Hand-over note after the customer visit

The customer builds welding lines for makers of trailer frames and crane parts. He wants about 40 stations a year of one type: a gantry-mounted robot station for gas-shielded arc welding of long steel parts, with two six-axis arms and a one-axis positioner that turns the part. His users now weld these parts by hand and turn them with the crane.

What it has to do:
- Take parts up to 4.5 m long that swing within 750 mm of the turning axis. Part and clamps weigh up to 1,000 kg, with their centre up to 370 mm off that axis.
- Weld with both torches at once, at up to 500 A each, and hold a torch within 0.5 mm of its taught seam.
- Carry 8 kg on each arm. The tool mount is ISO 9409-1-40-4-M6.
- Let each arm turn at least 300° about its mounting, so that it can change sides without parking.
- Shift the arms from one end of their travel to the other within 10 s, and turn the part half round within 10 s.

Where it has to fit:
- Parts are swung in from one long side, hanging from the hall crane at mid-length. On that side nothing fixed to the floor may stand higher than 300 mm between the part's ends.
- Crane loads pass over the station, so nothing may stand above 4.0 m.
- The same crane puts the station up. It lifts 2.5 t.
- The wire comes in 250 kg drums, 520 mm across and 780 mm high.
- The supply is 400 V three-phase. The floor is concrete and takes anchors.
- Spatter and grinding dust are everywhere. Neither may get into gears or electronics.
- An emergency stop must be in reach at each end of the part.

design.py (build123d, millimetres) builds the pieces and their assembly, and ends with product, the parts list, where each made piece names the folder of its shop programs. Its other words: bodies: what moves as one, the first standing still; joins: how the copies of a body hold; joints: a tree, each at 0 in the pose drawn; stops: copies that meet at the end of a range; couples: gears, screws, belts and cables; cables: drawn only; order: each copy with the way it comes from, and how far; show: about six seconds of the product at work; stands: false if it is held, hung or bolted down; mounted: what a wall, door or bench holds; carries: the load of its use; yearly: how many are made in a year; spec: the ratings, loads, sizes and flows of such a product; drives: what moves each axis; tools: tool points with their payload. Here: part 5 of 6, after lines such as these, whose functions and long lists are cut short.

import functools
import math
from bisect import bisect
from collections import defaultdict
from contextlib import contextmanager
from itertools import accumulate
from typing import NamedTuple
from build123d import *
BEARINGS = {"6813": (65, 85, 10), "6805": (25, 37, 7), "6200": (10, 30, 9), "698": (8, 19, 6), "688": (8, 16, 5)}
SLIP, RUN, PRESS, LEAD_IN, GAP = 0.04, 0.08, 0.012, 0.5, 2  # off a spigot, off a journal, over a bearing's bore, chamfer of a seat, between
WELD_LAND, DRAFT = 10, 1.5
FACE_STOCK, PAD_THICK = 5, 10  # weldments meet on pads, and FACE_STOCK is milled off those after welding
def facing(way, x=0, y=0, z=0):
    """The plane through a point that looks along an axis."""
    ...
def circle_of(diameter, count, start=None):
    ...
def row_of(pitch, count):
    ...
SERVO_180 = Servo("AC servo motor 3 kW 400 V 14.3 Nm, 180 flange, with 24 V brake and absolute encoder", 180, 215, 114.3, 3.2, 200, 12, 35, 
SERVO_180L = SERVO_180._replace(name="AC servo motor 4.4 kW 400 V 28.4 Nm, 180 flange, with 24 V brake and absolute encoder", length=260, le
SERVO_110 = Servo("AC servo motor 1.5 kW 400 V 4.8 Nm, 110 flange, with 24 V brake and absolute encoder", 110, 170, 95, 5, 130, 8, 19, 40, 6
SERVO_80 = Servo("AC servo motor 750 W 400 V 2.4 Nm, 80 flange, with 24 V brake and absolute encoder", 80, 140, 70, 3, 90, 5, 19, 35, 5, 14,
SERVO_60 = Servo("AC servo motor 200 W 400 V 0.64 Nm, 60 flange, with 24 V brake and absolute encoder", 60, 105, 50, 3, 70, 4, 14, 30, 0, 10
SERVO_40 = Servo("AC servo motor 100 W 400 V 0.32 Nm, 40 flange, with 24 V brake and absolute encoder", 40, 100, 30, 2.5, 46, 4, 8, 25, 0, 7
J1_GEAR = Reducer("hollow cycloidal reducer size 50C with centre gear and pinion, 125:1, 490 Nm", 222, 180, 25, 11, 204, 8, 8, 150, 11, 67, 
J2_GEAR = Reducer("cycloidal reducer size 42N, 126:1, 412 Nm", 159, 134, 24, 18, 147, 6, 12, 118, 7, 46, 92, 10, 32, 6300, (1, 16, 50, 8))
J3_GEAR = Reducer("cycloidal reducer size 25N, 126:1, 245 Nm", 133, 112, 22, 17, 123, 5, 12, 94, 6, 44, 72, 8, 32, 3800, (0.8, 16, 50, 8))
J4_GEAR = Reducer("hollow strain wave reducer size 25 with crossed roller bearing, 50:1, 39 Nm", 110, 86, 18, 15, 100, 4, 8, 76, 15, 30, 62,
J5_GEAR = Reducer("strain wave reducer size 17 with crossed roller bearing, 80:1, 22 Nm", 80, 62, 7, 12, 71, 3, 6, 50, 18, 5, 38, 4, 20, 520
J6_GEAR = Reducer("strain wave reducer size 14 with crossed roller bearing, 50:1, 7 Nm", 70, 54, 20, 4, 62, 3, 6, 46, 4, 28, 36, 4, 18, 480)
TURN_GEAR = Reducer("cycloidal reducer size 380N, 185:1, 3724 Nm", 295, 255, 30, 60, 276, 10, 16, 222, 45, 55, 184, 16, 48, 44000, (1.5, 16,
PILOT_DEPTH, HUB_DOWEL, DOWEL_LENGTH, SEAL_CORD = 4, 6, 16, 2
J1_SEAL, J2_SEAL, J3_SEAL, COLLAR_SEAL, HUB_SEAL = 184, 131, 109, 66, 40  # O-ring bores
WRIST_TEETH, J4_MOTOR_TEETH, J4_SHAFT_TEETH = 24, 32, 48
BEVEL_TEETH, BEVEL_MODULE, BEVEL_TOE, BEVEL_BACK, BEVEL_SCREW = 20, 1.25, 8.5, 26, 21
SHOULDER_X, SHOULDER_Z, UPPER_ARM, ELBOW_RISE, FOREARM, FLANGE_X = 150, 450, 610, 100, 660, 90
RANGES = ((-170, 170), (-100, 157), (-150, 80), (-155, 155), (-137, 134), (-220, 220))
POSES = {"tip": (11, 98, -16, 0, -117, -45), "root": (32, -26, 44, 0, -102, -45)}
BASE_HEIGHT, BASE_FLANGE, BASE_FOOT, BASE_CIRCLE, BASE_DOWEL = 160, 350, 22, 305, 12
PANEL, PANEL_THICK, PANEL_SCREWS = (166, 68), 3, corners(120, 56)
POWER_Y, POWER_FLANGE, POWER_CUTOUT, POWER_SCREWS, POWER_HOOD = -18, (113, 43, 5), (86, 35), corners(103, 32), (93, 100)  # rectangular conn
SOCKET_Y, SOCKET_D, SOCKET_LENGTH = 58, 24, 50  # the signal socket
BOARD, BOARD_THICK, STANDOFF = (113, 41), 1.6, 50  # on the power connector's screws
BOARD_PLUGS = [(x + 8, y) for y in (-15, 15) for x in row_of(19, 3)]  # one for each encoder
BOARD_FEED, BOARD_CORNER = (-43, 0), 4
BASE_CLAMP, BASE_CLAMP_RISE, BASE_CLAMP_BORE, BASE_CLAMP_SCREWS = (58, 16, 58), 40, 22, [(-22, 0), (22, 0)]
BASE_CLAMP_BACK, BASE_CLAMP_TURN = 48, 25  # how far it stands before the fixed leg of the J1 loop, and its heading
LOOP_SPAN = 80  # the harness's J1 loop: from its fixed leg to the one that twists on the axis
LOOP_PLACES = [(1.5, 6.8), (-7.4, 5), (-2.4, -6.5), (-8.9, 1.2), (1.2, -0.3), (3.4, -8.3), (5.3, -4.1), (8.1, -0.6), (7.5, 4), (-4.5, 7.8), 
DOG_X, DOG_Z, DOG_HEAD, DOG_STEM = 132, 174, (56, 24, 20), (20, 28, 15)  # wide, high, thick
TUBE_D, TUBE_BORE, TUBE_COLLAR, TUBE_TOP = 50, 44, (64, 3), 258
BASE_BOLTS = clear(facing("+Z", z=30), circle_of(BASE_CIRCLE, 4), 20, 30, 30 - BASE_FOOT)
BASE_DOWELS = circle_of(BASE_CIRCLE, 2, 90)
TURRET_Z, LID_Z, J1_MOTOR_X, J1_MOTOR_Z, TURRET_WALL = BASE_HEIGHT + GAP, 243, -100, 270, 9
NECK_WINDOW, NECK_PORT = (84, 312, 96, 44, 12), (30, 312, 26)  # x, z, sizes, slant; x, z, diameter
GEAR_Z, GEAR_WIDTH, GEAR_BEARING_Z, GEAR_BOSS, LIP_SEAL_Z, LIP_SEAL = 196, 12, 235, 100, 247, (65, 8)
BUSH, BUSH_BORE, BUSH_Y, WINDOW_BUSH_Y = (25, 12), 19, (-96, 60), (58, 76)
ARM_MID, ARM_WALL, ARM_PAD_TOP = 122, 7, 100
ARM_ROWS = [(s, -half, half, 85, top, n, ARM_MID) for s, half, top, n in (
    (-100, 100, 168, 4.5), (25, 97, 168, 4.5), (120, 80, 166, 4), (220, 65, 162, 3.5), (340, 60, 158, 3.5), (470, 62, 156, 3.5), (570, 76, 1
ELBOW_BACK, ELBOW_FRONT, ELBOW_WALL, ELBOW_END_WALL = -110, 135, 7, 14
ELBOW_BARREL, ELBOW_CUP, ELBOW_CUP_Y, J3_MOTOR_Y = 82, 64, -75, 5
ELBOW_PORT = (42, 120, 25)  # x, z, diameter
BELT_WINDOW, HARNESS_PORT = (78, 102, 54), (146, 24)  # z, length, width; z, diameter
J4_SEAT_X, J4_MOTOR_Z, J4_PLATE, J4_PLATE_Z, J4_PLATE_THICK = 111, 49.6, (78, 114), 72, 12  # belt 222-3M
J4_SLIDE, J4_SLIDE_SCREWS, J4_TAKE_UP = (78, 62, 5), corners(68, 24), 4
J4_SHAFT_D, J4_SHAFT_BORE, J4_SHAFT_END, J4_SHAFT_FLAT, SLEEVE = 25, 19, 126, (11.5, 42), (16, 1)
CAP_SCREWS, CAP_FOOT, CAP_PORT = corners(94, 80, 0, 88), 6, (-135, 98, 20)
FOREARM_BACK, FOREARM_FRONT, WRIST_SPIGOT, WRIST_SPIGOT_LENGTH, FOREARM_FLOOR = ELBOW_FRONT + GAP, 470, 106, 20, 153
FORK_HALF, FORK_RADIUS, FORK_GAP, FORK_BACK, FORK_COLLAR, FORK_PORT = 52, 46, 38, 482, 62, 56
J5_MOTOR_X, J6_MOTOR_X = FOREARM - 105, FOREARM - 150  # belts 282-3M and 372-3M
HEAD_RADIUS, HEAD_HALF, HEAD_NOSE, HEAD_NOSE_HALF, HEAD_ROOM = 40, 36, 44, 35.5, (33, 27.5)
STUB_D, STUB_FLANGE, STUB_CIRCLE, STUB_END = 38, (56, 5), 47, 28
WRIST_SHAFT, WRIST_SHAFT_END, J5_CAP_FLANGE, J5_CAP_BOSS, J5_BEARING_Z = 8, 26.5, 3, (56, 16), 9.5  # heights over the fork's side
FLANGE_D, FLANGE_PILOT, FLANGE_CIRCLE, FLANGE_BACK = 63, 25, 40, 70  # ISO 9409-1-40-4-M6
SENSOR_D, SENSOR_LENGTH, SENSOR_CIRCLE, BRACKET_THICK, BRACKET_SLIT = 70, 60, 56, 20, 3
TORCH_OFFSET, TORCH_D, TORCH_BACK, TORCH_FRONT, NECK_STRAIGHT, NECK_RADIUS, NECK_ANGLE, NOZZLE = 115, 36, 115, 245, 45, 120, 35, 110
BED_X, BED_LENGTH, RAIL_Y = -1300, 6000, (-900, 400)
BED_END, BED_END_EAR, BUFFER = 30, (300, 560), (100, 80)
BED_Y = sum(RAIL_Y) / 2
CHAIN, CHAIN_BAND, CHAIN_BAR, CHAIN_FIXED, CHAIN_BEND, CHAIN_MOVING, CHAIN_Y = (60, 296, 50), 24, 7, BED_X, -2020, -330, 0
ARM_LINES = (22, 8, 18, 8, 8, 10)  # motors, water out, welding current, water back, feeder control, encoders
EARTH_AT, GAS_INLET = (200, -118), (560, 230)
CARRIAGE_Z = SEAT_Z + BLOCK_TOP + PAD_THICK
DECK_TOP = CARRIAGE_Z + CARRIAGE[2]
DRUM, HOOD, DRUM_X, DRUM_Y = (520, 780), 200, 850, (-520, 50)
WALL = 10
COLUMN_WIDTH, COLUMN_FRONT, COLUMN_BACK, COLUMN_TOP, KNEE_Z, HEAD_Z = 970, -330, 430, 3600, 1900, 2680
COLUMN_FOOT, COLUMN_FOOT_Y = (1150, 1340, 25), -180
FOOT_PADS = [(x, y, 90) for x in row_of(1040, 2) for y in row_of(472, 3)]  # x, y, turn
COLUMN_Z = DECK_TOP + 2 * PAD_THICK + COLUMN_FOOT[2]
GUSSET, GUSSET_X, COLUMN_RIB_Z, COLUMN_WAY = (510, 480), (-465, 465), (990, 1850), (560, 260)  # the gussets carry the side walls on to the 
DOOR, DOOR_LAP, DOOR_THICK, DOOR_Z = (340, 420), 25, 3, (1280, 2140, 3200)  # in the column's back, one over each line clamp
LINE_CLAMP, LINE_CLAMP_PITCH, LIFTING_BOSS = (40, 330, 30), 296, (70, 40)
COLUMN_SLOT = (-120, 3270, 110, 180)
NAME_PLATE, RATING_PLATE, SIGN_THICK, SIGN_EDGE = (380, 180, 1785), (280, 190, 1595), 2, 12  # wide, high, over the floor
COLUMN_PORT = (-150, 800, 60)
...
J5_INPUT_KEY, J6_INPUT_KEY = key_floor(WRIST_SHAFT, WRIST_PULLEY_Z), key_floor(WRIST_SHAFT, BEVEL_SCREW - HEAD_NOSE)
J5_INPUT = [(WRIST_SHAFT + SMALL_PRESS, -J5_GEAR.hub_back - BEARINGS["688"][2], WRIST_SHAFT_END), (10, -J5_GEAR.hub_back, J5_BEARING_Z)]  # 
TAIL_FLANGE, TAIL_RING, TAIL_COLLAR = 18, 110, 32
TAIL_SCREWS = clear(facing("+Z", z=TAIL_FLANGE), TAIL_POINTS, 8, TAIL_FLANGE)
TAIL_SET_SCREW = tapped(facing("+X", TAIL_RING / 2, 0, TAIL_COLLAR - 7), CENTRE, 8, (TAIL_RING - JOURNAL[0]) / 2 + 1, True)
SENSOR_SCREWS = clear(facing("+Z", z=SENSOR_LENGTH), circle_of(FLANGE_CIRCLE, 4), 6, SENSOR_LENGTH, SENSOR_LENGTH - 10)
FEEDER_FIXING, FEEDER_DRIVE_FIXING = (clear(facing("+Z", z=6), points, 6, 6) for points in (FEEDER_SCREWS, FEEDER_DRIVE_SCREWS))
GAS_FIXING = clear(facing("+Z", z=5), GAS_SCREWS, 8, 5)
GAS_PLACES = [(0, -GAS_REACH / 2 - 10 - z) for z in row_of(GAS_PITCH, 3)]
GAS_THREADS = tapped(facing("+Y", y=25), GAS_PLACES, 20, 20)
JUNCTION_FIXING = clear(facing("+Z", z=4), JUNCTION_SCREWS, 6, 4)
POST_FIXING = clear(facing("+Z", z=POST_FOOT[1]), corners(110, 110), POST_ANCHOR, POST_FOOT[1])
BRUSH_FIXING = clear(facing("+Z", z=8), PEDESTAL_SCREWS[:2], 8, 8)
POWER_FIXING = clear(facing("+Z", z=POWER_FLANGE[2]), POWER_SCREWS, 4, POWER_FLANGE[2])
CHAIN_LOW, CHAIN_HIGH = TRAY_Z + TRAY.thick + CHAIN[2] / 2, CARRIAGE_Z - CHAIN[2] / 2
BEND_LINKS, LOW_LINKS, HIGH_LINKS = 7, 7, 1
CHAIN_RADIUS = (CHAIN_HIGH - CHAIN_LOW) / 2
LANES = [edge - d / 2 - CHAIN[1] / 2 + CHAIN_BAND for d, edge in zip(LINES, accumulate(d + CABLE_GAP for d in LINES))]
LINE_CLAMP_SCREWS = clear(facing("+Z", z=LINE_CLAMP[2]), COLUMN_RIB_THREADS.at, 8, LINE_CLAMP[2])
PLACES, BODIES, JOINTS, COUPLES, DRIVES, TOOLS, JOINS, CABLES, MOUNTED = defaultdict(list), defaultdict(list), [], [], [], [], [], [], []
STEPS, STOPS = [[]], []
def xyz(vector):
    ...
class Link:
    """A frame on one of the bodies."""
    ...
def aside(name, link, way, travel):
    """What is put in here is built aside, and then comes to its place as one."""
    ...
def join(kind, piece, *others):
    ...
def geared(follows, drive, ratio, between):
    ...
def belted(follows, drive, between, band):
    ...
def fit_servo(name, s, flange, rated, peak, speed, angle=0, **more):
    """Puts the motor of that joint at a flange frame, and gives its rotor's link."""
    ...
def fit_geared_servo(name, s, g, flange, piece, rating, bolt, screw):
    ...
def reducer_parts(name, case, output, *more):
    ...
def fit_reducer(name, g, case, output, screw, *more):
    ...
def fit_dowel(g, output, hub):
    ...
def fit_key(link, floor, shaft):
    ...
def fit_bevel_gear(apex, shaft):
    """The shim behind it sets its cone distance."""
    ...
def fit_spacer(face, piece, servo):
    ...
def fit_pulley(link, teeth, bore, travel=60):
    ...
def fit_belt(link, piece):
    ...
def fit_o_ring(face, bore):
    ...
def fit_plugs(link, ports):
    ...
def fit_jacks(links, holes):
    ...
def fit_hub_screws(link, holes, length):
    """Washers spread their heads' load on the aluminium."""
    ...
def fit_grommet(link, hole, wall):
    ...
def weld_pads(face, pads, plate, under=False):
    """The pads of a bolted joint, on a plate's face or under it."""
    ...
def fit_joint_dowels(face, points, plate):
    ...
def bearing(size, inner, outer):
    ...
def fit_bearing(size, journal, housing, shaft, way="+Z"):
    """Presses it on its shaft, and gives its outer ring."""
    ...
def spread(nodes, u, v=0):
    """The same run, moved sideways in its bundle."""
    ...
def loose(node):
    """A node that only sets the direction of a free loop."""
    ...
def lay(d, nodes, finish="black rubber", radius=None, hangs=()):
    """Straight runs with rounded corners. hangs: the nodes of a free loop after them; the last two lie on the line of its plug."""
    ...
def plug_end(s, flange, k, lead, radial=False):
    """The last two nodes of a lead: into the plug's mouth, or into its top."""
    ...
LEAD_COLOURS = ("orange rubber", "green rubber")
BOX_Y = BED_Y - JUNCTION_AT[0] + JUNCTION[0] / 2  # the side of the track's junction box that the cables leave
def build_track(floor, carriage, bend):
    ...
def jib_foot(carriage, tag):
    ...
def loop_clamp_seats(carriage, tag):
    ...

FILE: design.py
def build_column(carriage):
    foot = carriage.at(Pos(0, COLUMN_FOOT_Y, COLUMN_Z - COLUMN_FOOT[2]))
    head = carriage.at(facing("-Y", 0, HEAD_Y, HEAD_MID))
    with aside("column", carriage, "+Z", 900):
        sole = foot.fit("Column foot")
        left = join("weld", carriage.at(facing("+X", -COLUMN_WIDTH / 2)).fit("Column side", "-Z", 300), sole)
        front = join("weld", carriage.at(Plane((0, COLUMN_FRONT, COLUMN_Z), (0, 0, 1), (0, 1, 0))).fit("Column front", "-Z"), sole, left)
        plate = join("weld", head.fit("Column head", travel=300), left, front)
        ribs = carriage.put([carriage.at(Pos(0, 0, z)).add("Column diaphragm") for z in COLUMN_RIB_Z], "+Y", 1000)
        shelves = carriage.put([carriage.at(Pos(0, 0, z)).add("Head shelf") for z in (BOOM_Z, BOOM_TOP - WALL)], "+Y", 1000)
        join("weld", left, *ribs, *shelves)
        join("weld", front, *ribs)
        join("weld", plate, *shelves)
        webs = carriage.put([carriage.at(Plane((x + WALL / 2, 0, (BOOM_Z + BOOM_TOP) / 2), (0, 0, 1), (-1, 0, 0))).add("Head web") for x in row_of(BOOM_INSIDE + WALL, 2)], "+Y", 1000)
        for web in webs:
            join("weld", web, plate, *shelves)
        right = join("weld", carriage.at(facing("+X", COLUMN_WIDTH / 2 - WALL)).fit("Column side", travel=300), sole, front, plate, *ribs, *shelves)
        back = join("weld", carriage.at(facing("-Y", 0, COLUMN_BACK - WELD_LAND, COLUMN_Z)).fit("Column back", "-Z", 300), sole, left, right, *ribs, *shelves, *webs)
        top = join("weld", carriage.at(Pos(0, (HEAD_Y + COLUMN_BACK) / 2, COLUMN_WALL_TOP)).fit("Column top", travel=100), left, right, back, plate)
        join("weld", top, *carriage.put([carriage.at(Pos(x, 0, COLUMN_TOP)).add("Lifting boss") for x in row_of(COLUMN_INSIDE - LIFTING_BOSS[0] - 2 * WELD_LAND, 2)], "+Z", 100))
        weld_pads(foot, FOOT_PADS, sole, under=True)
        weld_pads(head.at(ROOT_FACE), ROOT_PADS, plate)
        for gusset in carriage.put([carriage.at(Plane((x + WALL, COLUMN_FRONT, COLUMN_Z), (0, -1, 0), (-1, 0, 0))).add("Column gusset") for x in GUSSET_X], "-Y", 600):
            join("weld", gusset, sole, front)
    foot.screw(COLUMN_FOOT_BOLTS, 70, "Bolt")
    fit_joint_dowels(head.at(ROOT_FACE), ROOT_DOWELS, plate)
    clamps = [carriage.at(Pos(0, 0, z), COLUMN_RIB_THREADS.on) for z in COLUMN_RIB_Z] + [carriage.at(Pos(0, 0, BOOM_Z), SHELF_THREADS.on, Rot(Z=-90))]
    for clamp, z in zip(clamps, DOOR_Z):
        door = carriage.at(facing("+Y", 0, COLUMN_BACK - WELD_LAND, z))
        STEPS[-1].append({"put": [clamp.add("Line clamp")], "path": [[0, 0, z - clamp.point().Z], [0, 2 * COLUMN_BACK, 0]]})
        clamp.screw(LINE_CLAMP_SCREWS, 40)
        door.fit("Column door", travel=100)
        door.screw(DOOR_SCREWS, 12)
    fit_grommet(carriage.at(facing("-X", -COLUMN_WIDTH / 2, *COLUMN_PORT[:2])), COLUMN_PORT[2], "Column side-1")
    for piece, sign in (("Name plate", NAME_PLATE), ("Rating plate", RATING_PLATE)):
        label = carriage.at(facing("-Y", 0, COLUMN_FRONT, sign[2]))
        label.fit(piece, travel=200)
        label.screw(SIGN_SCREWS[sign], 10)

    root = head.at(Pos(0, 0, ROOT_THICK + 2 * PAD_THICK))
    with aside("boom", carriage, "-Y", 300):
        bottom = carriage.at(Pos(0, 0, BOOM_Z)).fit("Boom bottom")
        left = join("weld", carriage.at(facing("+X", BOOM_SIDE_X)).fit("Boom left side", "+Y", 700), bottom)
        for tag, y in ARM_AT.items():
            bracket = carriage.at(facing("-Y", -BOOM_INSIDE / 2, y + LOOP_BRACKET_Y, LOOP_CLAMP_Z)).fit("Loop bracket", "+X", 300)
            join("weld", bracket, left, *carriage.put([on.add("Clamp weld plate") for on in loop_clamp_seats(carriage, tag)], "+X", 300))
        right = join("weld", carriage.at(facing("+X", -BOOM_SIDE_X - WALL)).fit("Boom right side", "+Y", 700), bottom)
        ribs = [carriage.at(facing("-Y", 0, y, (boom_roof(ROOT_Y) + BOOM_Z + WALL) / 2)).add("Boom diaphragm") for y in BOOM_RIB_Y]
        for rib in carriage.put([*ribs, carriage.at(facing("-Y", 0, BOOM_TIP + WELD_LAND + WALL, BOOM_Z + WALL)).add("Boom end")], "+Z", 700):
            join("weld", rib, bottom, left, right)
        for y, rests in zip(BOOM_TRAY_Y, (ribs[1:], ribs[:2])):
            edge = Plane((BOOM_TRAY.legs[1] / 2 + BOOM_TRAY_RIM, y, BOOM_TRAY_Z + BOOM_TRAY.legs[0] + BOOM_TRAY_RIM), (0, 0, -1), (-1, 0, 0))
            join("weld", carriage.put(carriage.at(edge).add("Boom tray"), "+Y", 3200), *rests)
        top = join("weld", carriage.at(Pos(0, ROOT_Y, BOOM_TOP - WALL), Rot(Z=-90)).fit("Boom top", travel=200), left, right, "Boom end-1")
        weld_pads(root, ROOT_PADS, join("weld", root.fit("Boom flange", "-Z", 300), bottom, left, right, top), under=True)
        join("weld", top, *carriage.put([carriage.at(Pos(0, y - WALL / 2, BOOM_TOP)).add("Lifting boss") for y in BOOM_RIB_Y[::3]], "+Z", 100))
        for tag, y in ARM_AT.items():
            join("weld", carriage.at(Pos(0, y, BOOM_Z), Rot(X=180)).fit("Arm pad", travel=100), bottom)
            join("weld", jib_foot(carriage, tag).fit(f"{tag.title()} jib post", travel=100), top)
    for side in (-1, 1):
        root.screw(ROOT_HOLES._replace(at=[p for p in ROOT_HOLES.at if side * p[0] > 0]), 70, "Bolt")
    return clamps


def boom_wall(carriage, y, z):
    return carriage.at(Plane((BOOM_SIDE_X, y, z), (0, -1, 0), (-1, 0, 0)))


def build_feeder(carriage, tag):
    wall = boom_wall(carriage, *FEEDER_AT[tag])
    wall.fit("Feeder plate", travel=100)
    wall.put([wall.at(FEEDER_PLATE_FIXING.on, Pos(*p)).add("Compression limiter") for p in FEEDER_PLATE_SCREWS], "+Z", 40)
    wall.at(Pos(0, 0, LIMITER_FLANGE[1])).screw(FEEDER_PLATE_FIXING, 25)
    for behind, z, d in (CABLE_PORT, WIRE_PORT):
        fit_grommet(boom_wall(carriage, FEEDER_AT[tag][0] + behind, z), d, "Boom left side-1")
    feeder = wall.at(Pos(0, 0, FEEDER_PLATE[2]))
    for piece, holes in (("Wire feeder", FEEDER_FIXING), ("Feeder drive", FEEDER_DRIVE_FIXING)):
        feeder.fit(piece, travel=200)
        feeder.screw(holes, 18, travel=180)
    jib = jib_foot(carriage, tag).at(Pos(0, 0, JIB_POST[1]), Rot(Z=JIB_AT[tag][1]))
    end = jib.at(Pos(JIB_LENGTH, 0, JIB_HUB / 2 - JIB_BAR / 2))
    with aside(f"{tag} jib", jib, "+Z", 400):
        join("weld", jib.fit("Jib hub"), jib.at(Pos(0, 0, JIB_HUB / 2)).fit("Jib", "+X", 100))
        end.at(Rot(Z=BALANCER_TURN)).fit("Balancer", "-Z", 100)
        end.at(Pos(0, 0, JIB_BAR)).fit("Nut M8", travel=30)
    jib.screw(JIB_BORE, 60)
    return feeder, end


# ---------------------------------------------------------------- arms
def build_shoulder(tag, base, turret, upper):
    casting = turret.fit("Turret")
    join("press", turret.at(Pos(0, 0, LIP_SEAL_Z)).fit("Lip seal", "-Z", 150), casting)
    fit_plugs(turret, TURRET_PORTS)
    x, z, _, _, slant = NECK_WINDOW
    join("press", casting, turret.at(facing("+Y", x, WINDOW_BUSH_Y[0], z), Rot(Z=slant)).fit("Window bush", travel=60), turret.at(facing("+Y", NECK_PORT[0], BUSH_Y[0], NECK_PORT[1])).fit("Harness bush", "-Z", 40))
    under, wheel = facing("-Z", z=TURRET_Z), turret.hinge(f"{tag} J1 centre gear")
    _, hub, centre = fit_reducer("J1", J1_GEAR, turret.at(under), base.at(under), 35, (wheel, "J1 centre gear"))
    flanges = [turret.at(J1_MOTOR_FACE, Rot(Z=-90), Rot(X=180)), turret.at(SHOULDER.offset(-J2_SPACER_THICK), Rot(Z=90))]
    rotor, gear = fit_geared_servo(f"{tag} J1", SERVO_110, J1_GEAR, flanges[0], "J1 pinion", (480, 1200, 190), 45, 25)
    geared(wheel, f"{tag} J1", -22, [centre, hub])
    geared(rotor, wheel.body, 125 / 22, [gear, centre])
    fit_dowel(J1_GEAR, base.at(under), hub)
    with aside(f"{tag} base", base, "-Z", 400):
        base.fit("Arm base")
        fit_o_ring(base.at(COLLAR_SEAT), TUBE_D)
        base.fit("Cable tube", travel=200)
        fit_o_ring(base.at(DECK), COLLAR_SEAL)
    base.screw(J1_HUB_SCREWS, 35, travel=140)
    base.at(BASE_CLAMP_THREADS.on).fit("Base clamp", travel=120)
    base.at(BASE_CLAMP_THREADS.on).screw(BASE_CLAMP_FIXING, 65)
    base.at(STOP_FACE).fit("Stop bolt", travel=40)
    dog = turret.at(Plane((DOG_X + DOG_HEAD[2], 0, DOG_Z), (0, -1, 0), (-1, 0, 0)))
    dog.fit("Stop dog", "-Z", 60)
    dog.screw(DOG_SCREWS, 35)
    panel = base.at(PANEL_FACE)
    power, board = panel.at(PANEL_POWER_SCREWS.on), panel.at(Pos(POWER_Y, 0, -STANDOFF), Rot(Y=180))
    with aside(f"{tag} connector panel", panel, "+Z", 150):
        panel.fit("Connector panel")
        panel.at(Pos(SOCKET_Y, 0, PANEL_THICK)).fit("Socket", travel=60)
        panel.at(Pos(SOCKET_Y, 0, -4)).fit("Socket nut", "-Z", 40)
        power.fit("Power connector", travel=60)
        board.put([board.at(Pos(*p, -STANDOFF)).add("Standoff") for p in POWER_SCREWS], "+Z", 30)
        power.screw(POWER_FIXING, 20)
        board.fit("Encoder board", travel=40)
        board.screw(BOARD_FIXING, 8)
    panel.screw(PANEL_FIXING, 10, travel=70)

    mount = facing("+Y", y=J2_MOUNT_Y)
    _, hub = fit_reducer("J2", J2_GEAR, turret.at(Pos(SHOULDER_X, 0, SHOULDER_Z), mount), upper.at(mount), 35)
    fit_spacer(turret.at(J2_MOTOR_FACE), "J2 motor spacer", SERVO_110)
    rotor, gear = fit_geared_servo(f"{tag} J2", SERVO_110, J2_GEAR, flanges[1], "J2 input gear", (410, 1030, 190), 25, 45)
    geared(rotor, f"{tag} J2", 126, [gear, hub])
    turret.at(J2_CAP_FACE).fit("Shoulder cap", travel=200)
    turret.at(J2_CAP_FACE).screw(J2_CAP_SCREWS, 14)
    fit_dowel(J2_GEAR, upper.at(mount), hub)
    with aside(f"{tag} upper arm", upper, "+Y", 200):
        upper.fit("Upper arm")
        for h in ARM_SEAL_SEATS:
            fit_o_ring(upper.at(h.on), HUB_SEAL)
        for on in HARNESS_SEATS:
            upper.at(on).fit("Harness clamp", travel=100)
            upper.at(on).screw(HARNESS_FIXING, 45)
    fit_hub_screws(upper, ARM_SCREWS[0], 35)
    return panel, board, flanges

def build_elbow(tag, upper, elbow, forearm):
    mount, rear = facing("+Y", y=J3_MOUNT_Y), elbow.at(ELBOW_REAR)
    slide = rear.at(J4_SLIDE_SEAT)
    flanges = [elbow.at(facing("+Y", y=J3_MOTOR_Y - J3_SPACER_THICK), Rot(Z=180)), slide.at(J4_SLIDE_FACE, Rot(Z=90), Rot(X=180))]
    output, tube = upper.at(Pos(0, 0, UPPER_ARM), mount), forearm.at(facing("+X", J4_SEAT_X))
    shaft = elbow.at(J4_SEAT).hinge(f"{tag} J4 shaft")
    with aside(f"{tag} elbow", elbow, "-Y", 300):
        join("press", elbow.fit("Elbow"), elbow.at(facing("+Y", ELBOW_PORT[0], BUSH_Y[1], ELBOW_PORT[1])).fit("Harness bush", travel=40))
        fit_plugs(elbow, ELBOW_PORTS)
        _, hub = fit_reducer("J3", J3_GEAR, elbow.at(mount), output, 35)
        fit_spacer(elbow.at(J3_MOTOR_FACE), "J3 motor spacer", SERVO_80)
        rotor, gear = fit_geared_servo(f"{tag} J3", SERVO_80, J3_GEAR, flanges[0], "J3 input gear", (240, 610, 190), 25, 40)
        geared(rotor, f"{tag} J3", -126, [gear, hub])
        fit_dowel(J3_GEAR, output, hub)
        _, hub, wave = fit_reducer("J4", J4_GEAR, elbow.at(J4_SEAT), tube, 28, (shaft, "J4 wave generator"))
        geared(shaft, f"{tag} J4", -50, [wave, hub])
        fit_dowel(J4_GEAR, tube, hub)
        with aside(f"{tag} J4 drive", rear, "+Z", 350):
            plate, end = rear.fit("J4 motor plate"), shaft.at(Pos(0, 0, ELBOW_BACK - J4_SEAT_X - BEARINGS["6805"][2]))
            inner, outer = end.put(bearing("6805", end, Link(elbow.body, end.place)), "+Z", 60)
            join("press", outer, plate)
            fit_key(end, J4_SHAFT_KEY, join("press", end.fit("J4 shaft", travel=60), inner))  # the anvil reaches the inner ring through the bush's seat
            join("press", rear.at(Pos(0, ELBOW_RISE, J4_PLATE_THICK)).fit("Sleeve bush", travel=30), plate)
            slide.fit("J4 motor slide", travel=60)
            slide.screw(J4_SLIDE_FIXING, 14)
            rotor = fit_servo(f"{tag} J4", SERVO_60, flanges[1], 33, 98, 400, 180)
            flanges[1].screw(servo_fixing(SERVO_60), 10, travel=130)
            wheels = [fit_pulley(rotor.at(Pos(0, 0, J4_SLIDE[2] + J4_PLATE_THICK + J4_PULLEY_Z)), J4_MOTOR_TEETH, SERVO_60.shaft),
                      fit_pulley(end.at(Pos(0, 0, J4_SHAFT_KEY.origin.Z)), J4_SHAFT_TEETH, J4_SHAFT_D, 300)]
            belted(rotor, shaft, wheels, fit_belt(rear.at(Pos(0, J4_MOTOR_Z, -J4_PULLEY_Z), Rot(Z=90)), "J4 belt"))
        rear.screw(J4_PLATE_FIXING, 20, travel=150)
        shaft.lock(WAVE_THREAD, 8, 80)
    fit_hub_screws(upper, ARM_SCREWS[1], 30)
    with aside(f"{tag} forearm", forearm, "+X", 350):
        join("glue", forearm.fit("Forearm"), forearm.at(facing("-X", SLEEVE_X)).fit("Cable sleeve", travel=60))
    forearm.screw(FOREARM_SCREWS, 20, "Flat screw", 360)
    elbow.fit("Elbow cap", "-X", 200)
    elbow.screw(ELBOW_CAP_SCREWS, 14)
    return flanges


def build_wrist(tag, forearm, head, flange):
    nose, stub = facing("+X", HEAD_NOSE), forearm.at(STUB_SEAT)
    wave5, wave6 = forearm.at(J5_SEAT).hinge(f"{tag} J5 input", angle=90), head.at(nose).hinge(f"{tag} J6 input")
    # the cross shaft lies on J5's axis, and its turn is counted from the head: the J6 motor makes up for J5's
    cross = Link(head.body, stub.place).hinge(f"{tag} J6 cross shaft", angle=90 + (180 / BEVEL_TEETH - POSES[tag][4]) % (360 / BEVEL_TEETH))
    flanges = []
    with aside(f"{tag} wrist", forearm, "+X", 100):
        forearm.fit("Wrist fork")
        with aside(f"{tag} head", head, "+X", 200):
            body = head.fit("Wrist head")
            with aside(f"{tag} J6 reducer", head, "+X", 100):
                _, hub, wave = head.put([head.at(nose).add("J6 reducer case"), flange.at(nose).add("J6 reducer output"), wave6.add("J6 wave generator")], "+X", 0)
                fit_bearing("688", wave6.at(Pos(0, 0, J6_GEAR.front)), flange, wave)
                join("press", fit_bearing("6200", wave6.at(Pos(0, 0, J6_BEARING_X - HEAD_NOSE)), head, wave, "-Z"), body)
                crown = fit_bevel_gear(wave6.at(Pos(0, 0, -HEAD_NOSE)), wave)
            head.at(nose).screw(case_screws(J6_GEAR), 25)
            geared(wave6, f"{tag} J6", -50, [wave, hub])
        case, output = forearm.at(J5_SEAT), head.at(facing("+Y", y=FORK_HALF))
        with aside(f"{tag} J5 reducer", case, "+Z", 200):
            _, hub, wave = reducer_parts("J5", case, output, (wave5, "J5 wave generator"))
            fit_bearing("688", wave5.at(Pos(0, 0, J5_INPUT[0][1])), head, wave, "-Z")
            fit_bearing("688", wave5.at(Pos(0, 0, J5_BEARING_Z)), forearm, wave)
        output.screw(hub_holes(J5_GEAR), 30)
        case.fit("J5 bearing cap", travel=60)
        case.screw(J5_CAP_SCREWS, 18)
        fit_key(wave5, J5_INPUT_KEY, wave)
        geared(wave5, f"{tag} J5", -80, [wave, hub])
        with aside(f"{tag} stub axle", stub, "+Z", 120):
            axle = stub.fit("Stub axle")
            inner, outer = bearing("6805", stub.at(Pos(0, 0, STUB_TIP)), Link(head.body, stub.at(Pos(0, 0, STUB_TIP)).place))
            rings = [bearing("698", cross.at(Pos(0, 0, z)), stub.at(Pos(0, 0, z))) for z in (STUB_TIP, STUB_FLANGE[1] - BEARINGS["698"][2])]
            end = cross.at(Pos(0, 0, CROSS_SHAFT_Z))
            with aside(f"{tag} cross shaft", stub, "+Z", 100):
                shaft = join("press", end.fit("Cross shaft"), *(inner for inner, _ in rings))
                stub.put(rings[1], "+Z", 60)
            stub.put([inner, outer, *rings[0]], "-Z", 60)  # a flat drift takes both rings of the 698 at once
            join("press", axle, inner, *(outer for _, outer in rings))
            mitre = fit_bevel_gear(cross.at(Pos(0, 0, -FORK_HALF)), shaft)
            fit_key(end, CROSS_SHAFT_KEYS[1], shaft)
        stub.screw(STUB_SCREWS, 12)
        COUPLES.append({"follows": cross.body, "drive": wave6.body, "ratio": -1, "between": [mitre, crown]})
        for name, side, x, driven, rating, more in (("J5", J5_SIDE, J5_MOTOR_X, wave5, (19, 43, 400), {}), ("J6", J6_SIDE, J6_MOTOR_X, cross, (7, 23, 700), {"with": f"{tag} J5"})):
            plate, lift = forearm.at(side, Pos(x, 0)), Pos(0, 0, WRIST_PULLEY_Z)
            flanges.append(plate.at(Rot(Z=90)))
            with aside(f"{tag} {name} motor", plate, "+Z", 160):
                plate.fit("Wrist motor plate")
                rotor = fit_servo(f"{tag} {name}", SERVO_40, flanges[-1], *rating, **more)
                plate.screw(WRIST_MOTOR_SCREWS, 8)
            plate.screw(WRIST_PLATE_SCREWS, 10)
            wheels = [fit_pulley(link, WRIST_TEETH, WRIST_SHAFT) for link in (rotor.at(lift), driven.at(lift))]
            belted(rotor, driven, wheels, fit_belt(plate.at(lift), f"{name} belt"))
            forearm.at(side).fit("Wrist cover", travel=80)
            forearm.at(side).screw(WRIST_COVER_SCREWS, 12)
    for holes in WRIST_SCREWS:
        forearm.screw(holes, 20, "Flat screw")

    tool = flange.at(facing("+X", FLANGE_BACK))
    plate = tool.fit("Tool flange", travel=60)
    tool.screw(FLANGE_SCREWS, 20)
    sensor = tool.at(Pos(0, 0, FLANGE_THICK))
    join("press", sensor.at(Pos(FLANGE_CIRCLE / 2, 0, -DOWEL_LENGTH / 2)).fit("Diamond pin 6x16", travel=40), plate)
    sensor.fit("Collision sensor", travel=60)
    sensor.screw(SENSOR_SCREWS, 20)
    bracket, torch = sensor.at(Pos(0, 0, SENSOR_LENGTH)), flange.at(Pos(0, 0, -TORCH_OFFSET))
    eye = bracket.fit("Torch bracket", travel=60)
    bracket.screw(BRACKET_SCREWS, 25)
    join("clamp", eye, torch.put([torch.add("Torch body"), torch.add("Torch neck")], "+X", 120)[0])
    bracket.screw(CLAMP_SCREW, 25)
    lay(4, [sensor.node(0, -SENSOR_D / 2, 15), sensor.node(0, -65, 15), sensor.node(0, -65, 45), sensor.node(0, TORCH_D / 2 - TORCH_OFFSET, 45)], "grey rubber")
    TOOLS.append({"on": plate, "at": xyz(sensor.point()), "payload_kg": 8})
    return flanges, torch


def lay_harness(base, turret, upper, elbow, forearm, panel, board, flanges):
    """A power lead and an encoder lead for each motor, from the base's panel up into the boom, over the loop's two clamps, and from there free to twist down the hollow J1."""
    (wx, wz, *_), (px, pz, _), (ex, ez, _), (cx, cz, _), out = NECK_WINDOW, NECK_PORT, ELBOW_PORT, CAP_PORT, ARM_ROWS[0][4] + 10
    rise = [*(base.node(0, y, PAD_Z - LOOP_TOP) for y in (LOOP_SPAN, 0)), base.node(0, 0, PAD_Z - LOOP_CLAMP_Z + LOOP_CLAMP[1] / 2), turret.node(0, 0, 305)]
    fixed = [*(base.at(BASE_CLAMP_SEAT).node(0, y, BASE_CLAMP_RISE) for y in (-24, BASE_CLAMP_BACK)), *rise[:3]]
    trunk = [*rise, turret.node(wx, 0, wz), turret.node(wx, 110, wz), loose(turret.node(wx, 300, wz)), loose(upper.node(0, 300, 95)), upper.node(0, out, 95), upper.node(0, ARM_MID, 95),
             upper.node(0, ARM_MID, UPPER_ARM - 62), upper.node(0, out, UPPER_ARM - 62), loose(upper.node(0, 280, UPPER_ARM - 62)), loose(elbow.node(ex, 280, ez)), elbow.node(ex, 110, ez),
             elbow.node(ex, 28, ez), elbow.node(-40, 0, HARNESS_PORT[0]), elbow.node(-95, 0, HARNESS_PORT[0])]
    places = [(-14, -6), (-8, -14), (14, -6), (8, -14), (0, 0), *circle_of(12.4, 7)]
    for n, (u, v) in enumerate(places):
        j, k = divmod(n, 2)
        s, flange = (SERVO_110, SERVO_110, SERVO_80, SERVO_60, SERVO_40, SERVO_40)[j], flanges[j]
        pins, layer = POWER_Y + row_of(12, 6)[j], row_of(7, 3)[j % 3]
        start = [board.node(*BOARD_PLUGS[j], z) for z in (BOARD_THICK, 40)] if k else [panel.node(pins, 0, -12), panel.node(pins, layer, 2 * j - 40), panel.node(SOCKET_Y, layer, 2 * j - 40)]
        run = spread(fixed, *LOOP_PLACES[n]) + spread(trunk if j > 1 else [*rise, turret.node(wx, 0, wz)], u, v)[3:]
        here = elbow.place.inverse() * Pos(run[-1][1])
        y, z = here.position.Y, here.position.Z
        if j == 0:
            tail = [turret.node(px + 5 - 10 * k, -42, pz), turret.node(px + 5 - 10 * k, -140, pz), *plug_end(s, flange, k, 65, True)]
        elif j == 1:
            tail = [turret.node(125 + 22 * k, -40, 305 + 6 * k), *plug_end(s, flange, k, 58 + 37 * k)]
        elif j == 2:
            tail = [elbow.node(cx - 4 + 8 * k, y, z), elbow.node(cx - 4 + 8 * k, -22, cz), elbow.node(cx - 4 + 8 * k, -100 - 25 * k, cz), *plug_end(s, flange, k, 75, True)]
        elif j == 3:
            tail = [elbow.node(-135, y, z), *plug_end(s, flange, k, 34, True)]
        else:
            dy, dz = circle_of(8, 4)[n - 8]
            end = plug_end(s, flange, k, (17, 23)[k])
            at = (forearm.place.inverse() * Pos(end[0][1])).position
            tail = [elbow.node(-150, y, z), elbow.node(-150, dy, ELBOW_RISE + dz), elbow.node(-105, dy, ELBOW_RISE + dz), forearm.node(FOREARM_FLOOR, dy, dz), forearm.node(330, dy, dz),
                    forearm.node(430, at.Y, at.Z), *end]
        lay(s.leads[k], start + run[:None if j > 1 else -1] + tail, "black rubber", 4.2 * s.leads[k])
    lay(5, [board.node(*BOARD_FEED, BOARD_THICK), board.node(*BOARD_FEED, 25), panel.node(SOCKET_Y + 4, 0, -STANDOFF - 25), panel.node(SOCKET_Y + 4, 0, -10)], "grey rubber")


def hold_loop(carriage, tag):
    """The J1 loop is drawn up into the boom once the arm hangs, and is clamped untwisted with J1 at 0; all goes in by the window."""
    floors = {"Boom bottom-1": BOOM_Z + WALL, **({"Boom tray-1": BOOM_TRAY_Z + BOOM_TRAY.thick} if tag == "root" else {})}
    for plate, z in floors.items():
        bush = join("press", carriage.at(Pos(0, ARM_AT[tag], z)).add("Loop bush"), plate)
        STEPS[-1].append({"put": [bush], "path": [[0, 0, 70], [BOOM_WIDTH / 3, 0, 0], [0, 0, BOOM_WINDOW_Z - z], [BOOM_WIDTH, 0, 0]]})
    for clamp in loop_clamp_seats(carriage, tag):
        clamp.fit("Loop clamp", travel=300)
        clamp.screw(LOOP_CLAMP_FIXING, 40, travel=300)


def build_arm(carriage, tag):
    link = base = carriage.at(Pos(0, ARM_AT[tag], PAD_Z), Rot(X=180))
    links = []
    chain = (("turret", Pos(), "+Z"), ("upper arm", Pos(SHOULDER_X, 0, SHOULDER_Z), "+Y"), ("elbow", Pos(0, 0, UPPER_ARM), "+Y"), ("forearm", Pos(0, 0, ELBOW_RISE), "+X"),
             ("head", Pos(FOREARM, 0, 0), "+Y"), ("flange", Pos(), "+X"))
    for k, ((body, at, axis), angle, limits) in enumerate(zip(chain, POSES[tag], RANGES)):
        links.append(link := link.hinge(f"{tag} J{k + 1}", at, axis, angle, limits, f"{tag} {body}"))
    turret, upper, elbow, forearm, head, flange = links
    join("press", f"Arm pad-{list(ARM_AT).index(tag) + 1}", *base.put([base.at(Pos(*p, -12)).add("Dowel 12x24") for p in BASE_DOWELS], "+Z", 60))
    with aside(f"{tag} arm", base, "+Z", 300):
        panel, board, flanges = build_shoulder(tag, base, turret, upper)
        flanges += build_elbow(tag, upper, elbow, forearm)
        wrist, torch = build_wrist(tag, forearm, head, flange)
    for x, y in BASE_BOLTS.at:
        STEPS[-1].append({"put": [base.at(Pos(x, y, BASE_FOOT)).add("Screw M20x50")], "path": [xyz(base.way((0, 0, 60))), xyz(base.way((3 * x, 3 * y, 0)))]})
    hold_loop(carriage, tag)
    lay_harness(base, turret, upper, elbow, forearm, panel, board, flanges + wrist)
    return panel, torch


# ---------------------------------------------------------------- positioner and platform
def build_pedestal(floor, side, depth, wrap, ring):
    """Gives the frame on its wall, whose z looks at the beam."""
    x = TURN_X + side * (BEAM_LENGTH / 2 + BEAM_END + BEAM_GAP)
    wall = floor.at(Plane((x, TURN_Y, TURN_Z), (0, -side, 0), (-side, 0, 0)))
    foot = floor.at(Pos(x + side * depth / 2, TURN_Y))
    MOUNTED.append(sole := foot.fit("Plinth sole"))
    webs = floor.put([foot.at(Rot(Z=turn), facing("+X", PLINTH_WEB - WALL, 0, PLINTH_SOLE)).add("Plinth web") for turn in (0, 180)], "+Z", 300)
    join("weld", sole, *webs)
    top = join("weld", foot.at(Pos(0, 0, PLINTH[2] - 2 * WALL)).fit("Plinth top"), *webs)
    for turn in (0, 180):
        join("weld", foot.at(Rot(Z=turn), facing("-Y", 0, WALL - PLINTH[1] / 2, PLINTH_SOLE)).fit("Plinth end", travel=100), sole, top, *webs)
    wrap = join("weld", foot.at(Plane((0, WELD_LAND - PEDESTAL_WIDTH / 2, PLINTH[2]), (0, 0, 1), (0, 1, 0))).fit(wrap, "+X"), top)
    inner = join("weld", wall.at(Pos(0, 0, -WALL)).fit("Pedestal wall"), top, wrap)
    join("weld", wall.at(Pos(0, 0, WALL - depth), Rot(Y=180)).fit("Pedestal wall"), top, wrap)
    join("weld", wall.fit(ring, travel=100), inner)
    fit_grommet(foot.at(facing("-X" if side < 0 else "+X", side * PLINTH_WEB, PLINTH_PORT, PLINTH_SOLE + PLINTH_WEB_HEIGHT / 2)), PLINTH_PORT_D, webs[side < 0])
    return wall, foot


def close_pedestal(wall, foot, depth):
    hatch = wall.at(Pos(0, 0, -depth), Rot(Y=180))
    with aside(f"hatch {len(PLACES['Pedestal hatch']) + 1}", hatch, "+Z", 200):
        hatch.fit("Pedestal hatch")
        hatch.at(Pos(0, STOP_Y, HATCH[2])).fit("Stop button", travel=80)
        hatch.at(Pos(0, STOP_Y, -4)).fit("Button nut", "-Z", 80)
    hatch.screw(HATCH_SCREWS, 12)
    fit_jacks([foot], PLINTH_JACKS)
    MOUNTED.extend(foot.put([foot.at(PLINTH_HOLES.on, Pos(*p)).add("Anchor") for p in PLINTH_ANCHORS], "+Z", 300))
    return [hatch.node(STOP_D / 2, STOP_Y, -28), hatch.node(60, STOP_Y, -28), hatch.node(150, STOP_Y, -110), hatch.node(150, -400, -150)]


def build_stop_post(floor, side):
    """The second stop button of that end, in reach from the loading side."""
    post = floor.at(Pos(TURN_X + side * STOP_POST_AT[0], TURN_Y - STOP_POST_AT[1]))
    MOUNTED.append(post.put([post.add("Stop post"), post.add("Stop post button")], "+Z", 300)[0])
    MOUNTED.extend(post.put([post.at(POST_FIXING.on, Pos(*p)).add("Post anchor") for p in POST_FIXING.at], "+Z", 100))
    return post


def build_positioner(floor):
    with aside("headstock", floor, "+Z", 300):
        head, head_foot = build_pedestal(floor, -1, HEADSTOCK_DEPTH, "Headstock wrap", "Reducer ring")
    beam = floor.hinge("positioner", Pos(TURN_X, TURN_Y, TURN_Z), "+X", 0, (-360, 360), "fixture")
    case = head.at(Pos(0, 0, RING_PROUD))
    output = Link(beam.body, case.place)
    _, hub = fit_reducer("Positioner", TURN_GEAR, case, output, 50)
    head.fit("Earth brush", travel=200)
    head.screw(BRUSH_FIXING, 16, travel=120)
    join("press", output.at(Pos(*hub_dowel(TURN_GEAR)[0], TURN_GEAR.front - TURN_DOWEL[1] / 2)).fit("Diamond pin 12x24", travel=40), hub)
    faceplate = output.at(Pos(0, 0, TURN_GEAR.front - PILOT_DEPTH))
    with aside("driven faceplate", faceplate, "+Z", 200):
        faceplate.fit("Faceplate")
        faceplate.at(HUB_BACK).fit("Slip ring", travel=60)
        faceplate.at(HUB_BACK).screw(SLIP_RING_SCREWS, 16, "Flat screw")
    faceplate.screw(HUB_SCREWS, 45)
    adapter = case.at(Pos(0, 0, -TURN_GEAR.back), Rot(X=180))
    adapter.fit("Motor adapter", travel=450)
    adapter.screw(ADAPTER_SCREWS, 30, travel=420)
    flange = adapter.at(ADAPTER_FACE, Rot(X=180))
    rotor, gear = fit_geared_servo("positioner", SERVO_180L, TURN_GEAR, flange, "Positioner input gear", (3700, 9300, 30), 40, 40)
    geared(rotor, "positioner", 185, [gear, hub])
    adapter.put([adapter.at(ADAPTER_FACE, Pos(*p)).add("Grease pipe") for p in ADAPTER_PORTS.at], "+Z", 350)
    with aside("tailstock", floor, "+X", 300):
        tail, tail_foot = build_pedestal(floor, 1, PEDESTAL_DEPTH, "Pedestal wrap", "Bearing ring")
        housing = tail.at(RING_FACE)
        inner = Link(beam.body, housing.place)
        housing.put([housing.add("Tail bearing housing"), inner.add("Tail bearing ring")], "+Z", 100)
        housing.screw(TAIL_SCREWS, 35)
        faceplate = inner.at(Pos(0, 0, TURN_GEAR.front - PILOT_DEPTH))
        with aside("idle faceplate", faceplate, "+Z", 200):
            faceplate.fit("Faceplate")
            faceplate.at(HUB_BACK.offset(-PILOT_DEPTH)).fit("Tail journal", travel=100)
            faceplate.screw(HUB_SCREWS, 35)
    with aside("fixture", floor, "+Z", 500):
        tube = beam.fit("Fixture beam")
        for x in BOX_X:
            corner = beam.at(Pos(x, -BEAM[0] / 2, -BOX[1] / 2))
            box = join("weld", corner.at(Rot(Z=-90)).fit("Fixture box", "+X", 200), tube)
            for u, way in ((-BOX[0] / 2, "+Z"), (BOX[0] / 2 + BOX_THICK, "-Z")):
                join("weld", corner.at(Plane((u, 0, 0), (0, -1, 0), (-1, 0, 0))).fit("Box end", way, 100), box, tube)
            join("weld", corner.at(Pos(0, -BOX[2] / 2, BOX[1])).fit("Handle", travel=150), box)
        ends = [beam.at(Plane((side * BEAM_LENGTH / 2, 0, 0), (0, -side, 0), (side, 0, 0))) for side in (-1, 1)]
        for end in ends:
            join("weld", end.fit("Beam end", travel=100), tube)
    for k, end in enumerate(ends, 1):
        join("press", f"Faceplate-{k}", *end.put([end.at(Pos(*p)).add("Pull dowel") for p in BEAM_END_CUTS[1].at], "-Z", 80))
        end.screw(BEAM_SCREWS, 40)
    inner.at(TAIL_SET_SCREW.on, Pos(0, 0, 12 - (TAIL_RING - JOURNAL[0] + SLIP) / 2)).fit("Set screw M8x12", travel=120)
    box = head_foot.at(Rot(Z=180), facing("+X", PLINTH_WEB, 0, PLINTH_SOLE + PLINTH_WEB_HEIGHT / 2))
    box.fit("Junction box", travel=300)
    box.screw(JUNCTION_FIXING, 14, travel=220)
    stops, z = [close_pedestal(head, head_foot, HEADSTOCK_DEPTH), close_pedestal(tail, tail_foot, PEDESTAL_DEPTH)], PLINTH_SOLE + PLINTH_WEB_HEIGHT / 2
    drop = [head_foot.node(0, 0, 420), head_foot.node(0, 0, z), head_foot.node(-60, PLINTH_PORT, z), head_foot.node(-PLINTH_WEB - 70, PLINTH_PORT, z), head_foot.node(-PLINTH_WEB - 70, JUNCTION[0] / 2, z)]
    for k, u in enumerate((-12, 8)):
        lay(SERVO_180L.leads[k], [*plug_end(SERVO_180L, flange, k, 60, True)[::-1], flange.node(176, -300, -160 - 30 * k), *spread(drop, u)], LEAD_COLOURS[k])
    socket, y, out = box.point(-90, -40, JUNCTION[2] + 14), SOURCE_AT[0][1] - SOURCE[1] / 2 - 70, BED_FRONT + 620
    inlet = (BED_FRONT + BED_END + JUNCTION[2] + 14, BED_Y - JUNCTION_AT[0] + 90, JUNCTION_AT[1] - 40)
    lay(20, [floor.node(*inlet), floor.node(out - 150, *inlet[1:]), floor.node(out, inlet[1] - 120, 10), floor.node(out, y, 10), floor.node(socket.X - 330, y, 10), floor.node(socket.X - 330, socket.Y + 140, 10),
             floor.node(socket.X - 200, socket.Y, socket.Z), floor.node(*socket)], radius=100)
    lay(5, stops[0] + spread(drop, 0, 16), "yellow rubber")
    lay(5, stops[1] + [tail_foot.node(0, 0, 420), tail_foot.node(0, 0, z), tail_foot.node(60, PLINTH_PORT, z), tail_foot.node(330, PLINTH_PORT, z), tail_foot.node(520, PLINTH_PORT + 60, 3),
                       floor.node(2160, -1000, 3), floor.node(2160, -740, 3), floor.node(1980, -740, 180), floor.node(BED_FRONT + BED_END + JUNCTION[2], -740, 180)], "yellow rubber", 60)
    posts = [build_stop_post(floor, side) for side in (-1, 1)]
    starts = [[post.node(0, STOP_POST[0] / 2, 40), post.node(0, 270, 3)] for post in posts]
    lay(5, starts[0] + [head_foot.node(-520, 270 - STOP_POST_AT[1], 3), head_foot.node(-520, -PLINTH_PORT - 60, 3), head_foot.node(-PLINTH_WEB - 70, -PLINTH_PORT, z),
                        head_foot.node(-PLINTH_WEB - 70, -JUNCTION[0] / 2, z)], "yellow rubber", 60)
    lay(5, starts[1] + [posts[1].node(790, 270, 3), floor.node(2190, y, 24), floor.node(2190, -695, 3), floor.node(1800, -695, 3), floor.node(1800, -695, JUNCTION_AT[1] - JUNCTION[1] / 2)], "yellow rubber", 60)
    return head


def build_platform(floor):
    length, width, height = PLATFORM
    middle = floor.at(Pos(*PLATFORM_CORNER), Rot(Z=PLATFORM_TURN), Pos(-length / 2, width / 2, PLATFORM_SECTION[1] / 2))
    sides = floor.put([middle.at(Pos(0, y)).add("Platform side") for y in row_of(width - PLATFORM_BEAM[0], 2)], "+Z", 300)
    ribs = floor.put([middle.at(Pos(x, 0), Rot(Z=90)).add("Platform rib") for x in row_of(length / PLATFORM_RIBS, PLATFORM_RIBS)], "+Z", 300)
    ends = [middle.at(Rot(Z=turn), facing("+X", length / 2 - DECK_THICK)).fit("Platform end", travel=100) for turn in (0, 180)]
    for side in sides:
        join("weld", side, *ribs, *ends)
    join("weld", middle.at(Pos(0, 0, PLATFORM_SECTION[1] / 2)).fit("Platform deck", travel=100), *sides)
    MOUNTED.extend(sides)


# ---------------------------------------------------------------- the station
TORCH_HOSE, SADDLE, SADDLE_Z = 26, (36, 90), {"tip": 3000, "root": 3090}
HOSE_HANGS = {"tip": ([(-310, -4350, 2860), (-400, -4580, 2840), (-525, -4790, 2895)], [(-220, -4990, 3090), (125, -4720, 3200), (565, -4430, 3215), (880, -4200, 3090), (1140, -4040, 3030), (1200, -3950, 3250), (1030, -4100, 3330)]),
              "root": ([(-440, -2450, 2820), (-640, -2750, 2930)], [(-610, -3220, 3000), (-380, -3190, 2770), (180, -3000, 2430), (500, -2850, 2130)])}
BED_FRONT = BED_X + BED_LENGTH / 2


def chain_run(floor, carriage, bend, y):
    turn = [bend.node(CHAIN_BEND - CHAIN_RADIUS, y, z) for z in (CHAIN_LOW, CHAIN_HIGH)]
    return [floor.node(CHAIN_FIXED - CHAIN[0] / 2, y, CHAIN_LOW), *turn, carriage.node(CHAIN_MOVING - CHAIN[0] / 2, y, CHAIN_HIGH)]

def build_station():
    floor, carriage, bend = Link("frame"), Link("carriage"), Link("chain bend")
    BODIES[floor.body] = []
    track_motor = build_track(floor, carriage, bend)
    clamps = build_column(carriage)
    gas = boom_wall(carriage, *GAS_AT)
    gas.fit("Gas manifold", travel=200)
    gas.screw(GAS_FIXING, 14, travel=320)
    gas.put([gas.at(GAS_THREADS.on, Pos(*p)).add("Gas regulator") for p in GAS_PLACES], "+Y", 60)
    build_platform(floor)
    headstock = build_positioner(floor)

    riser, lanes, outlets = RISER_WAY[0], iter(LANES), iter((BED_FRONT + BED_END + 20 + 20 * i, 170 + 25 * j) for j in range(2) for i in range(5))
    for y in CHAIN_SIDES:
        fixed, *_, moving = chain_run(floor, carriage, bend, CHAIN_Y + y)
        for end, links in ((fixed, LOW_LINKS), (moving, HIGH_LINKS)):
            lay(CHAIN_BAND, [end, bend.node(CHAIN_BEND + links * CHAIN[0], CHAIN_Y + y, end[1].Z)], "black plastic")

    def trunk(d, start=None, top=None):
        """From the junction box, or from start, through the energy chain and up the column: to top, or through the clamps and onto the boom's tray."""
        y = CHAIN_Y + (lane := next(lanes))
        if not start:
            x, z = next(outlets)
            start = [floor.node(x, BOX_Y, z), floor.node(x, BOX_Y + 150, z)]
        turn = max(start[-1][1].X, BED_FRONT + BED_END + 120)
        run = [*start, floor.node(turn, y, CHAIN_LOW), floor.node(BED_FRONT - 100, y, CHAIN_LOW), *chain_run(floor, carriage, bend, y), carriage.node(riser, y, CHAIN_HIGH)]
        if top:
            return [*run, carriage.node(riser, y, top)]
        x, z = lane - (LANES[3] + LANES[-1]) / 2, BOOM_TRAY_Z + BOOM_TRAY.thick + d / 2
        return [*run, clamps[1].node(0, lane, 80), clamps[2].node(0, lane, -60), clamps[2].node(0, lane, 190), carriage.node(x, HEAD_Y + 60, z)]

    def past_root_loop(d, run):
        """A line that would meet the bush of the root arm's J1 loop changes to the tray's free half."""
        x, _, z = run[-1][1]
        return run if abs(x) > (LOOP_BUSH[0] + d) / 2 else [*run, *(carriage.node(x + across, ARM_AT["root"] + ahead, z) for across, ahead in LINE_SWERVE)]

    def out_of_boom(run, y, z):
        return [*run, carriage.node(run[-1][1].X, y + 260, run[-1][1].Z), carriage.node(riser + 120, y, z), carriage.node(BOOM_SIDE_X - 25, y, z)]

    lay(6, [*trunk(6, top=DECK_TOP)[:-2], carriage.node(EARTH_AT[0] - 150, EARTH_AT[1], CHAIN_HIGH), *(carriage.node(EARTH_AT[0] - x, EARTH_AT[1], CARRIAGE_Z - 5.5) for x in (90, 40))], "#9bb52a rubber", 120)
    for k, d in enumerate(SERVO_180.leads):
        y, z = COLUMN_PORT[0], COLUMN_PORT[1] + 14 - 28 * k
        lay(d, [*trunk(d, top=z), carriage.node(-330, y, z), carriage.node(-590, y, z), *plug_end(SERVO_180, track_motor, k, 200, True)], LEAD_COLOURS[k], 120)
    for n, (tag, (sx, sy)) in enumerate(zip(ARM_AT, SOURCE_AT)):
        panel, torch = build_arm(carriage, tag)
        feeder, jib_end = build_feeder(carriage, tag)
        source, drum = floor.at(Pos(sx, sy)), carriage.at(Pos(DRUM_X, DRUM_Y[n], DECK_TOP))
        MOUNTED.append(source.fit("Welding source", "-Y"))
        barrel = join("rests", drum.fit("Wire drum"), "Carriage plate-1")
        join("rests", drum.at(Pos(0, 0, DRUM[1])).fit("Drum hood"), barrel)
        fy, side = FEEDER_AT[tag][0], -SOURCE[0] / 2 - 25
        port = fy + CABLE_PORT[0]

        def from_source(socket):
            """Out of the socket, and along the bed to its end."""
            (y, z, _), k = SOURCE_SOCKETS[socket], 4 * n + 4 - list(SOURCE_SOCKETS).index(socket)
            return [source.node(side, y, z), source.node(side - 130, y, z), source.node(side - 130, 275, 90 + 22 * k), floor.node(BED_FRONT + 200 + 25 * k, sy + 275, 90 + 22 * k)]

        def to_base(y, length, out):
            reach = ARM_AT[tag] - port
            return [carriage.node(-350 - out, port - 20, 3290), carriage.node(-360 - out, port + 0.2 * reach, 3020), carriage.node(-410 - out, port + 0.5 * reach, 2770),
                    carriage.node(-470 - out, port + 0.82 * reach, 2710), panel.node(y, 0, length + 40), panel.node(y, 0, length + PANEL_THICK)]

        def to_feeder(y, z, out):
            return [carriage.node(-345 - out, port - 90, 3330), carriage.node(-330 - out, port - 230, 3170), carriage.node(-320 - out, port - 380, 3080), feeder.node(-90, y, z), feeder.node(-60, y, z)]

        leads = ((None, to_base(POWER_Y, POWER_HOOD[1], 0)), (from_source("water out"), to_feeder(-45, 100, 32)), (from_source("live"), to_feeder(-70, 70, 0)),
                 (from_source("water back"), to_feeder(-75, 100, 44)), (from_source("control"), to_feeder(-30, 70, 20)), (None, to_base(SOCKET_Y, SOCKET_LENGTH, 20)))
        for d, (start, loop), (u, v) in zip(ARM_LINES, leads, circle_of(44, len(leads))):
            run = trunk(d, start)
            lay(d, out_of_boom(past_root_loop(d, run) if tag == "tip" else run, port + u, CABLE_PORT[1] + v), radius=120, hangs=loop)
        (y, z, *_), (behind, wz, _), top = COLUMN_SLOT, WIRE_PORT, DRUM[1] + HOOD
        z, x = z - 30 + 40 * n, 40 + 30 * n
        lay(12, [drum.node(0, 0, top), drum.node(0, 0, top + 200), carriage.node(530, y, 2100), carriage.node(630, y, z), carriage.node(x, y, z),
                 *(carriage.node(x, along, BOOM_TRAY_Z + 30) for along in (ROOT_Y, fy + behind + 260)), carriage.node(x, fy + behind, wz), carriage.node(BOOM_SIDE_X - 20, fy + behind, wz)], "white plastic", 100,
            [feeder.node(-behind, FEEDER[2] + 30, 95), feeder.node(-behind / 2, FEEDER[2] + 170, 85), feeder.node(0, FEEDER[2] + 70, FEEDER[0] / 2), feeder.node(0, FEEDER[2] + 30, FEEDER[0] / 2)])
        way = 1 - 2 * n
        lay(8, [gas.node(way * 30, 0, GAS_REACH - 15), gas.node(way * 250, 0, GAS_REACH - 15), feeder.node(-way * 220, -95, 40), feeder.node(-way * 60, -95, 40)], "black rubber", 200)
        y, z, _ = SOURCE_SOCKETS["return"]
        lay(18, [source.node(side, y, z), source.node(side - 140, y, z), source.node(side - 140, -330 - 30 * n, 10), floor.node(-3700 - 30 * n, sy - 330 - 30 * n, 10),
                 floor.node(-3780 - 30 * n, TURN_Y + 11 - 22 * n, 10), headstock.node(11 - 22 * n, -600, 250), headstock.node(11 - 22 * n, -380, 35), headstock.node(11 - 22 * n, -235, 35)], radius=100)

        before, after = ([carriage.node(*p) for p in points] for points in HOSE_HANGS[tag])
        middle, way = Vector(jib_end.point().X, jib_end.point().Y, SADDLE_Z[tag]), (after[0][1] - before[-1][1]).normalized()
        saddle = [carriage.node(*(middle + way * along)) for along in row_of(SADDLE[1], 2)]
        lay(TORCH_HOSE, [feeder.node(0, y, FEEDER[0] / 2) for y in (-170, -180)], hangs=[*before, *((*node, way) for node in saddle), *after, torch.node(TORCH_BACK - 30), torch.node(TORCH_BACK)])
        lay(SADDLE[0], saddle, "yellow plastic")
        lay(3, [jib_end.node(0, 0, -BALANCER_DROP - BALANCER[0] / 2 - 25), carriage.node(*middle)], "steel")
    inlet = [floor.node(BED_FRONT + BED_END + 22, BED_Y + GAS_INLET[0] - y, GAS_INLET[1]) for y in (30, 110)]
    lay(10, out_of_boom(trunk(10, inlet), FEEDER_AT["root"][0] + CABLE_PORT[0], CABLE_PORT[1]), "black rubber", 120,
        [carriage.node(-300, -1760, 3250), carriage.node(-280, -2100, 2940), carriage.node(-270, -2600, 2920), gas.node(-130, 0, 40), gas.node(-30, 0, 40)])


build_station()


def copies(piece, shape):
    return [place * shape for place in PLACES[piece]]


if __name__ == "__main__":
    assembly = Compound(children=[
        *copies("Bed foot", make_bed_foot()),  # Bed foot
        *copies("Bed beam", make_bed_beam()),  # Bed beam
        *copies("Bed cross member", make_bed_cross_member()),  # Bed cross member
        *copies("Front rail seat", make_front_rail_seat()),  # Front rail seat
        *copies("Rear rail seat", make_rear_rail_seat()),  # Rear rail seat
        *copies("Rack seat", make_rack_seat()),  # Rack seat
        *copies("Switch seat", make_switch_seat()),  # Switch seat
        *copies("Bed end", make_bed_end()),  # Bed end
        *copies("Cable tray", make_cable_tray()),  # Cable tray
        *copies("Carriage plate", make_carriage_plate()),  # Carriage plate
        *copies("Carriage rib", make_carriage_rib()),  # Carriage rib
        *copies("Drum stop", make_drum_stop()),  # Drum stop
        *copies("Block pad", make_block_pad()),  # Block pad
        *copies("Drive pad", make_drive_pad()),  # Drive pad
        *copies("Joint pad", make_joint_pad()),  # Joint pad
        *copies("Drive plate", make_drive_plate()),  # Drive plate
        *copies("Column foot", make_column_foot()),  # Column foot
        *copies("Column side", make_column_side()),  # Column side
        *copies("Column front", make_column_front()),  # Column front
        *copies("Column diaphragm", make_column_diaphragm()),  # Column diaphragm
        *copies("Column back", make_column_back()),  # Column back
        *copies("Column head", make_column_head()),  # Column head
        *copies("Column top", make_column_top()),  # Column top
        *copies("Column gusset", make_column_gusset()),  # Column gusset
        *copies("Head shelf", make_head_shelf()),  # Head shelf
        *copies("Head web", make_head_web()),  # Head web
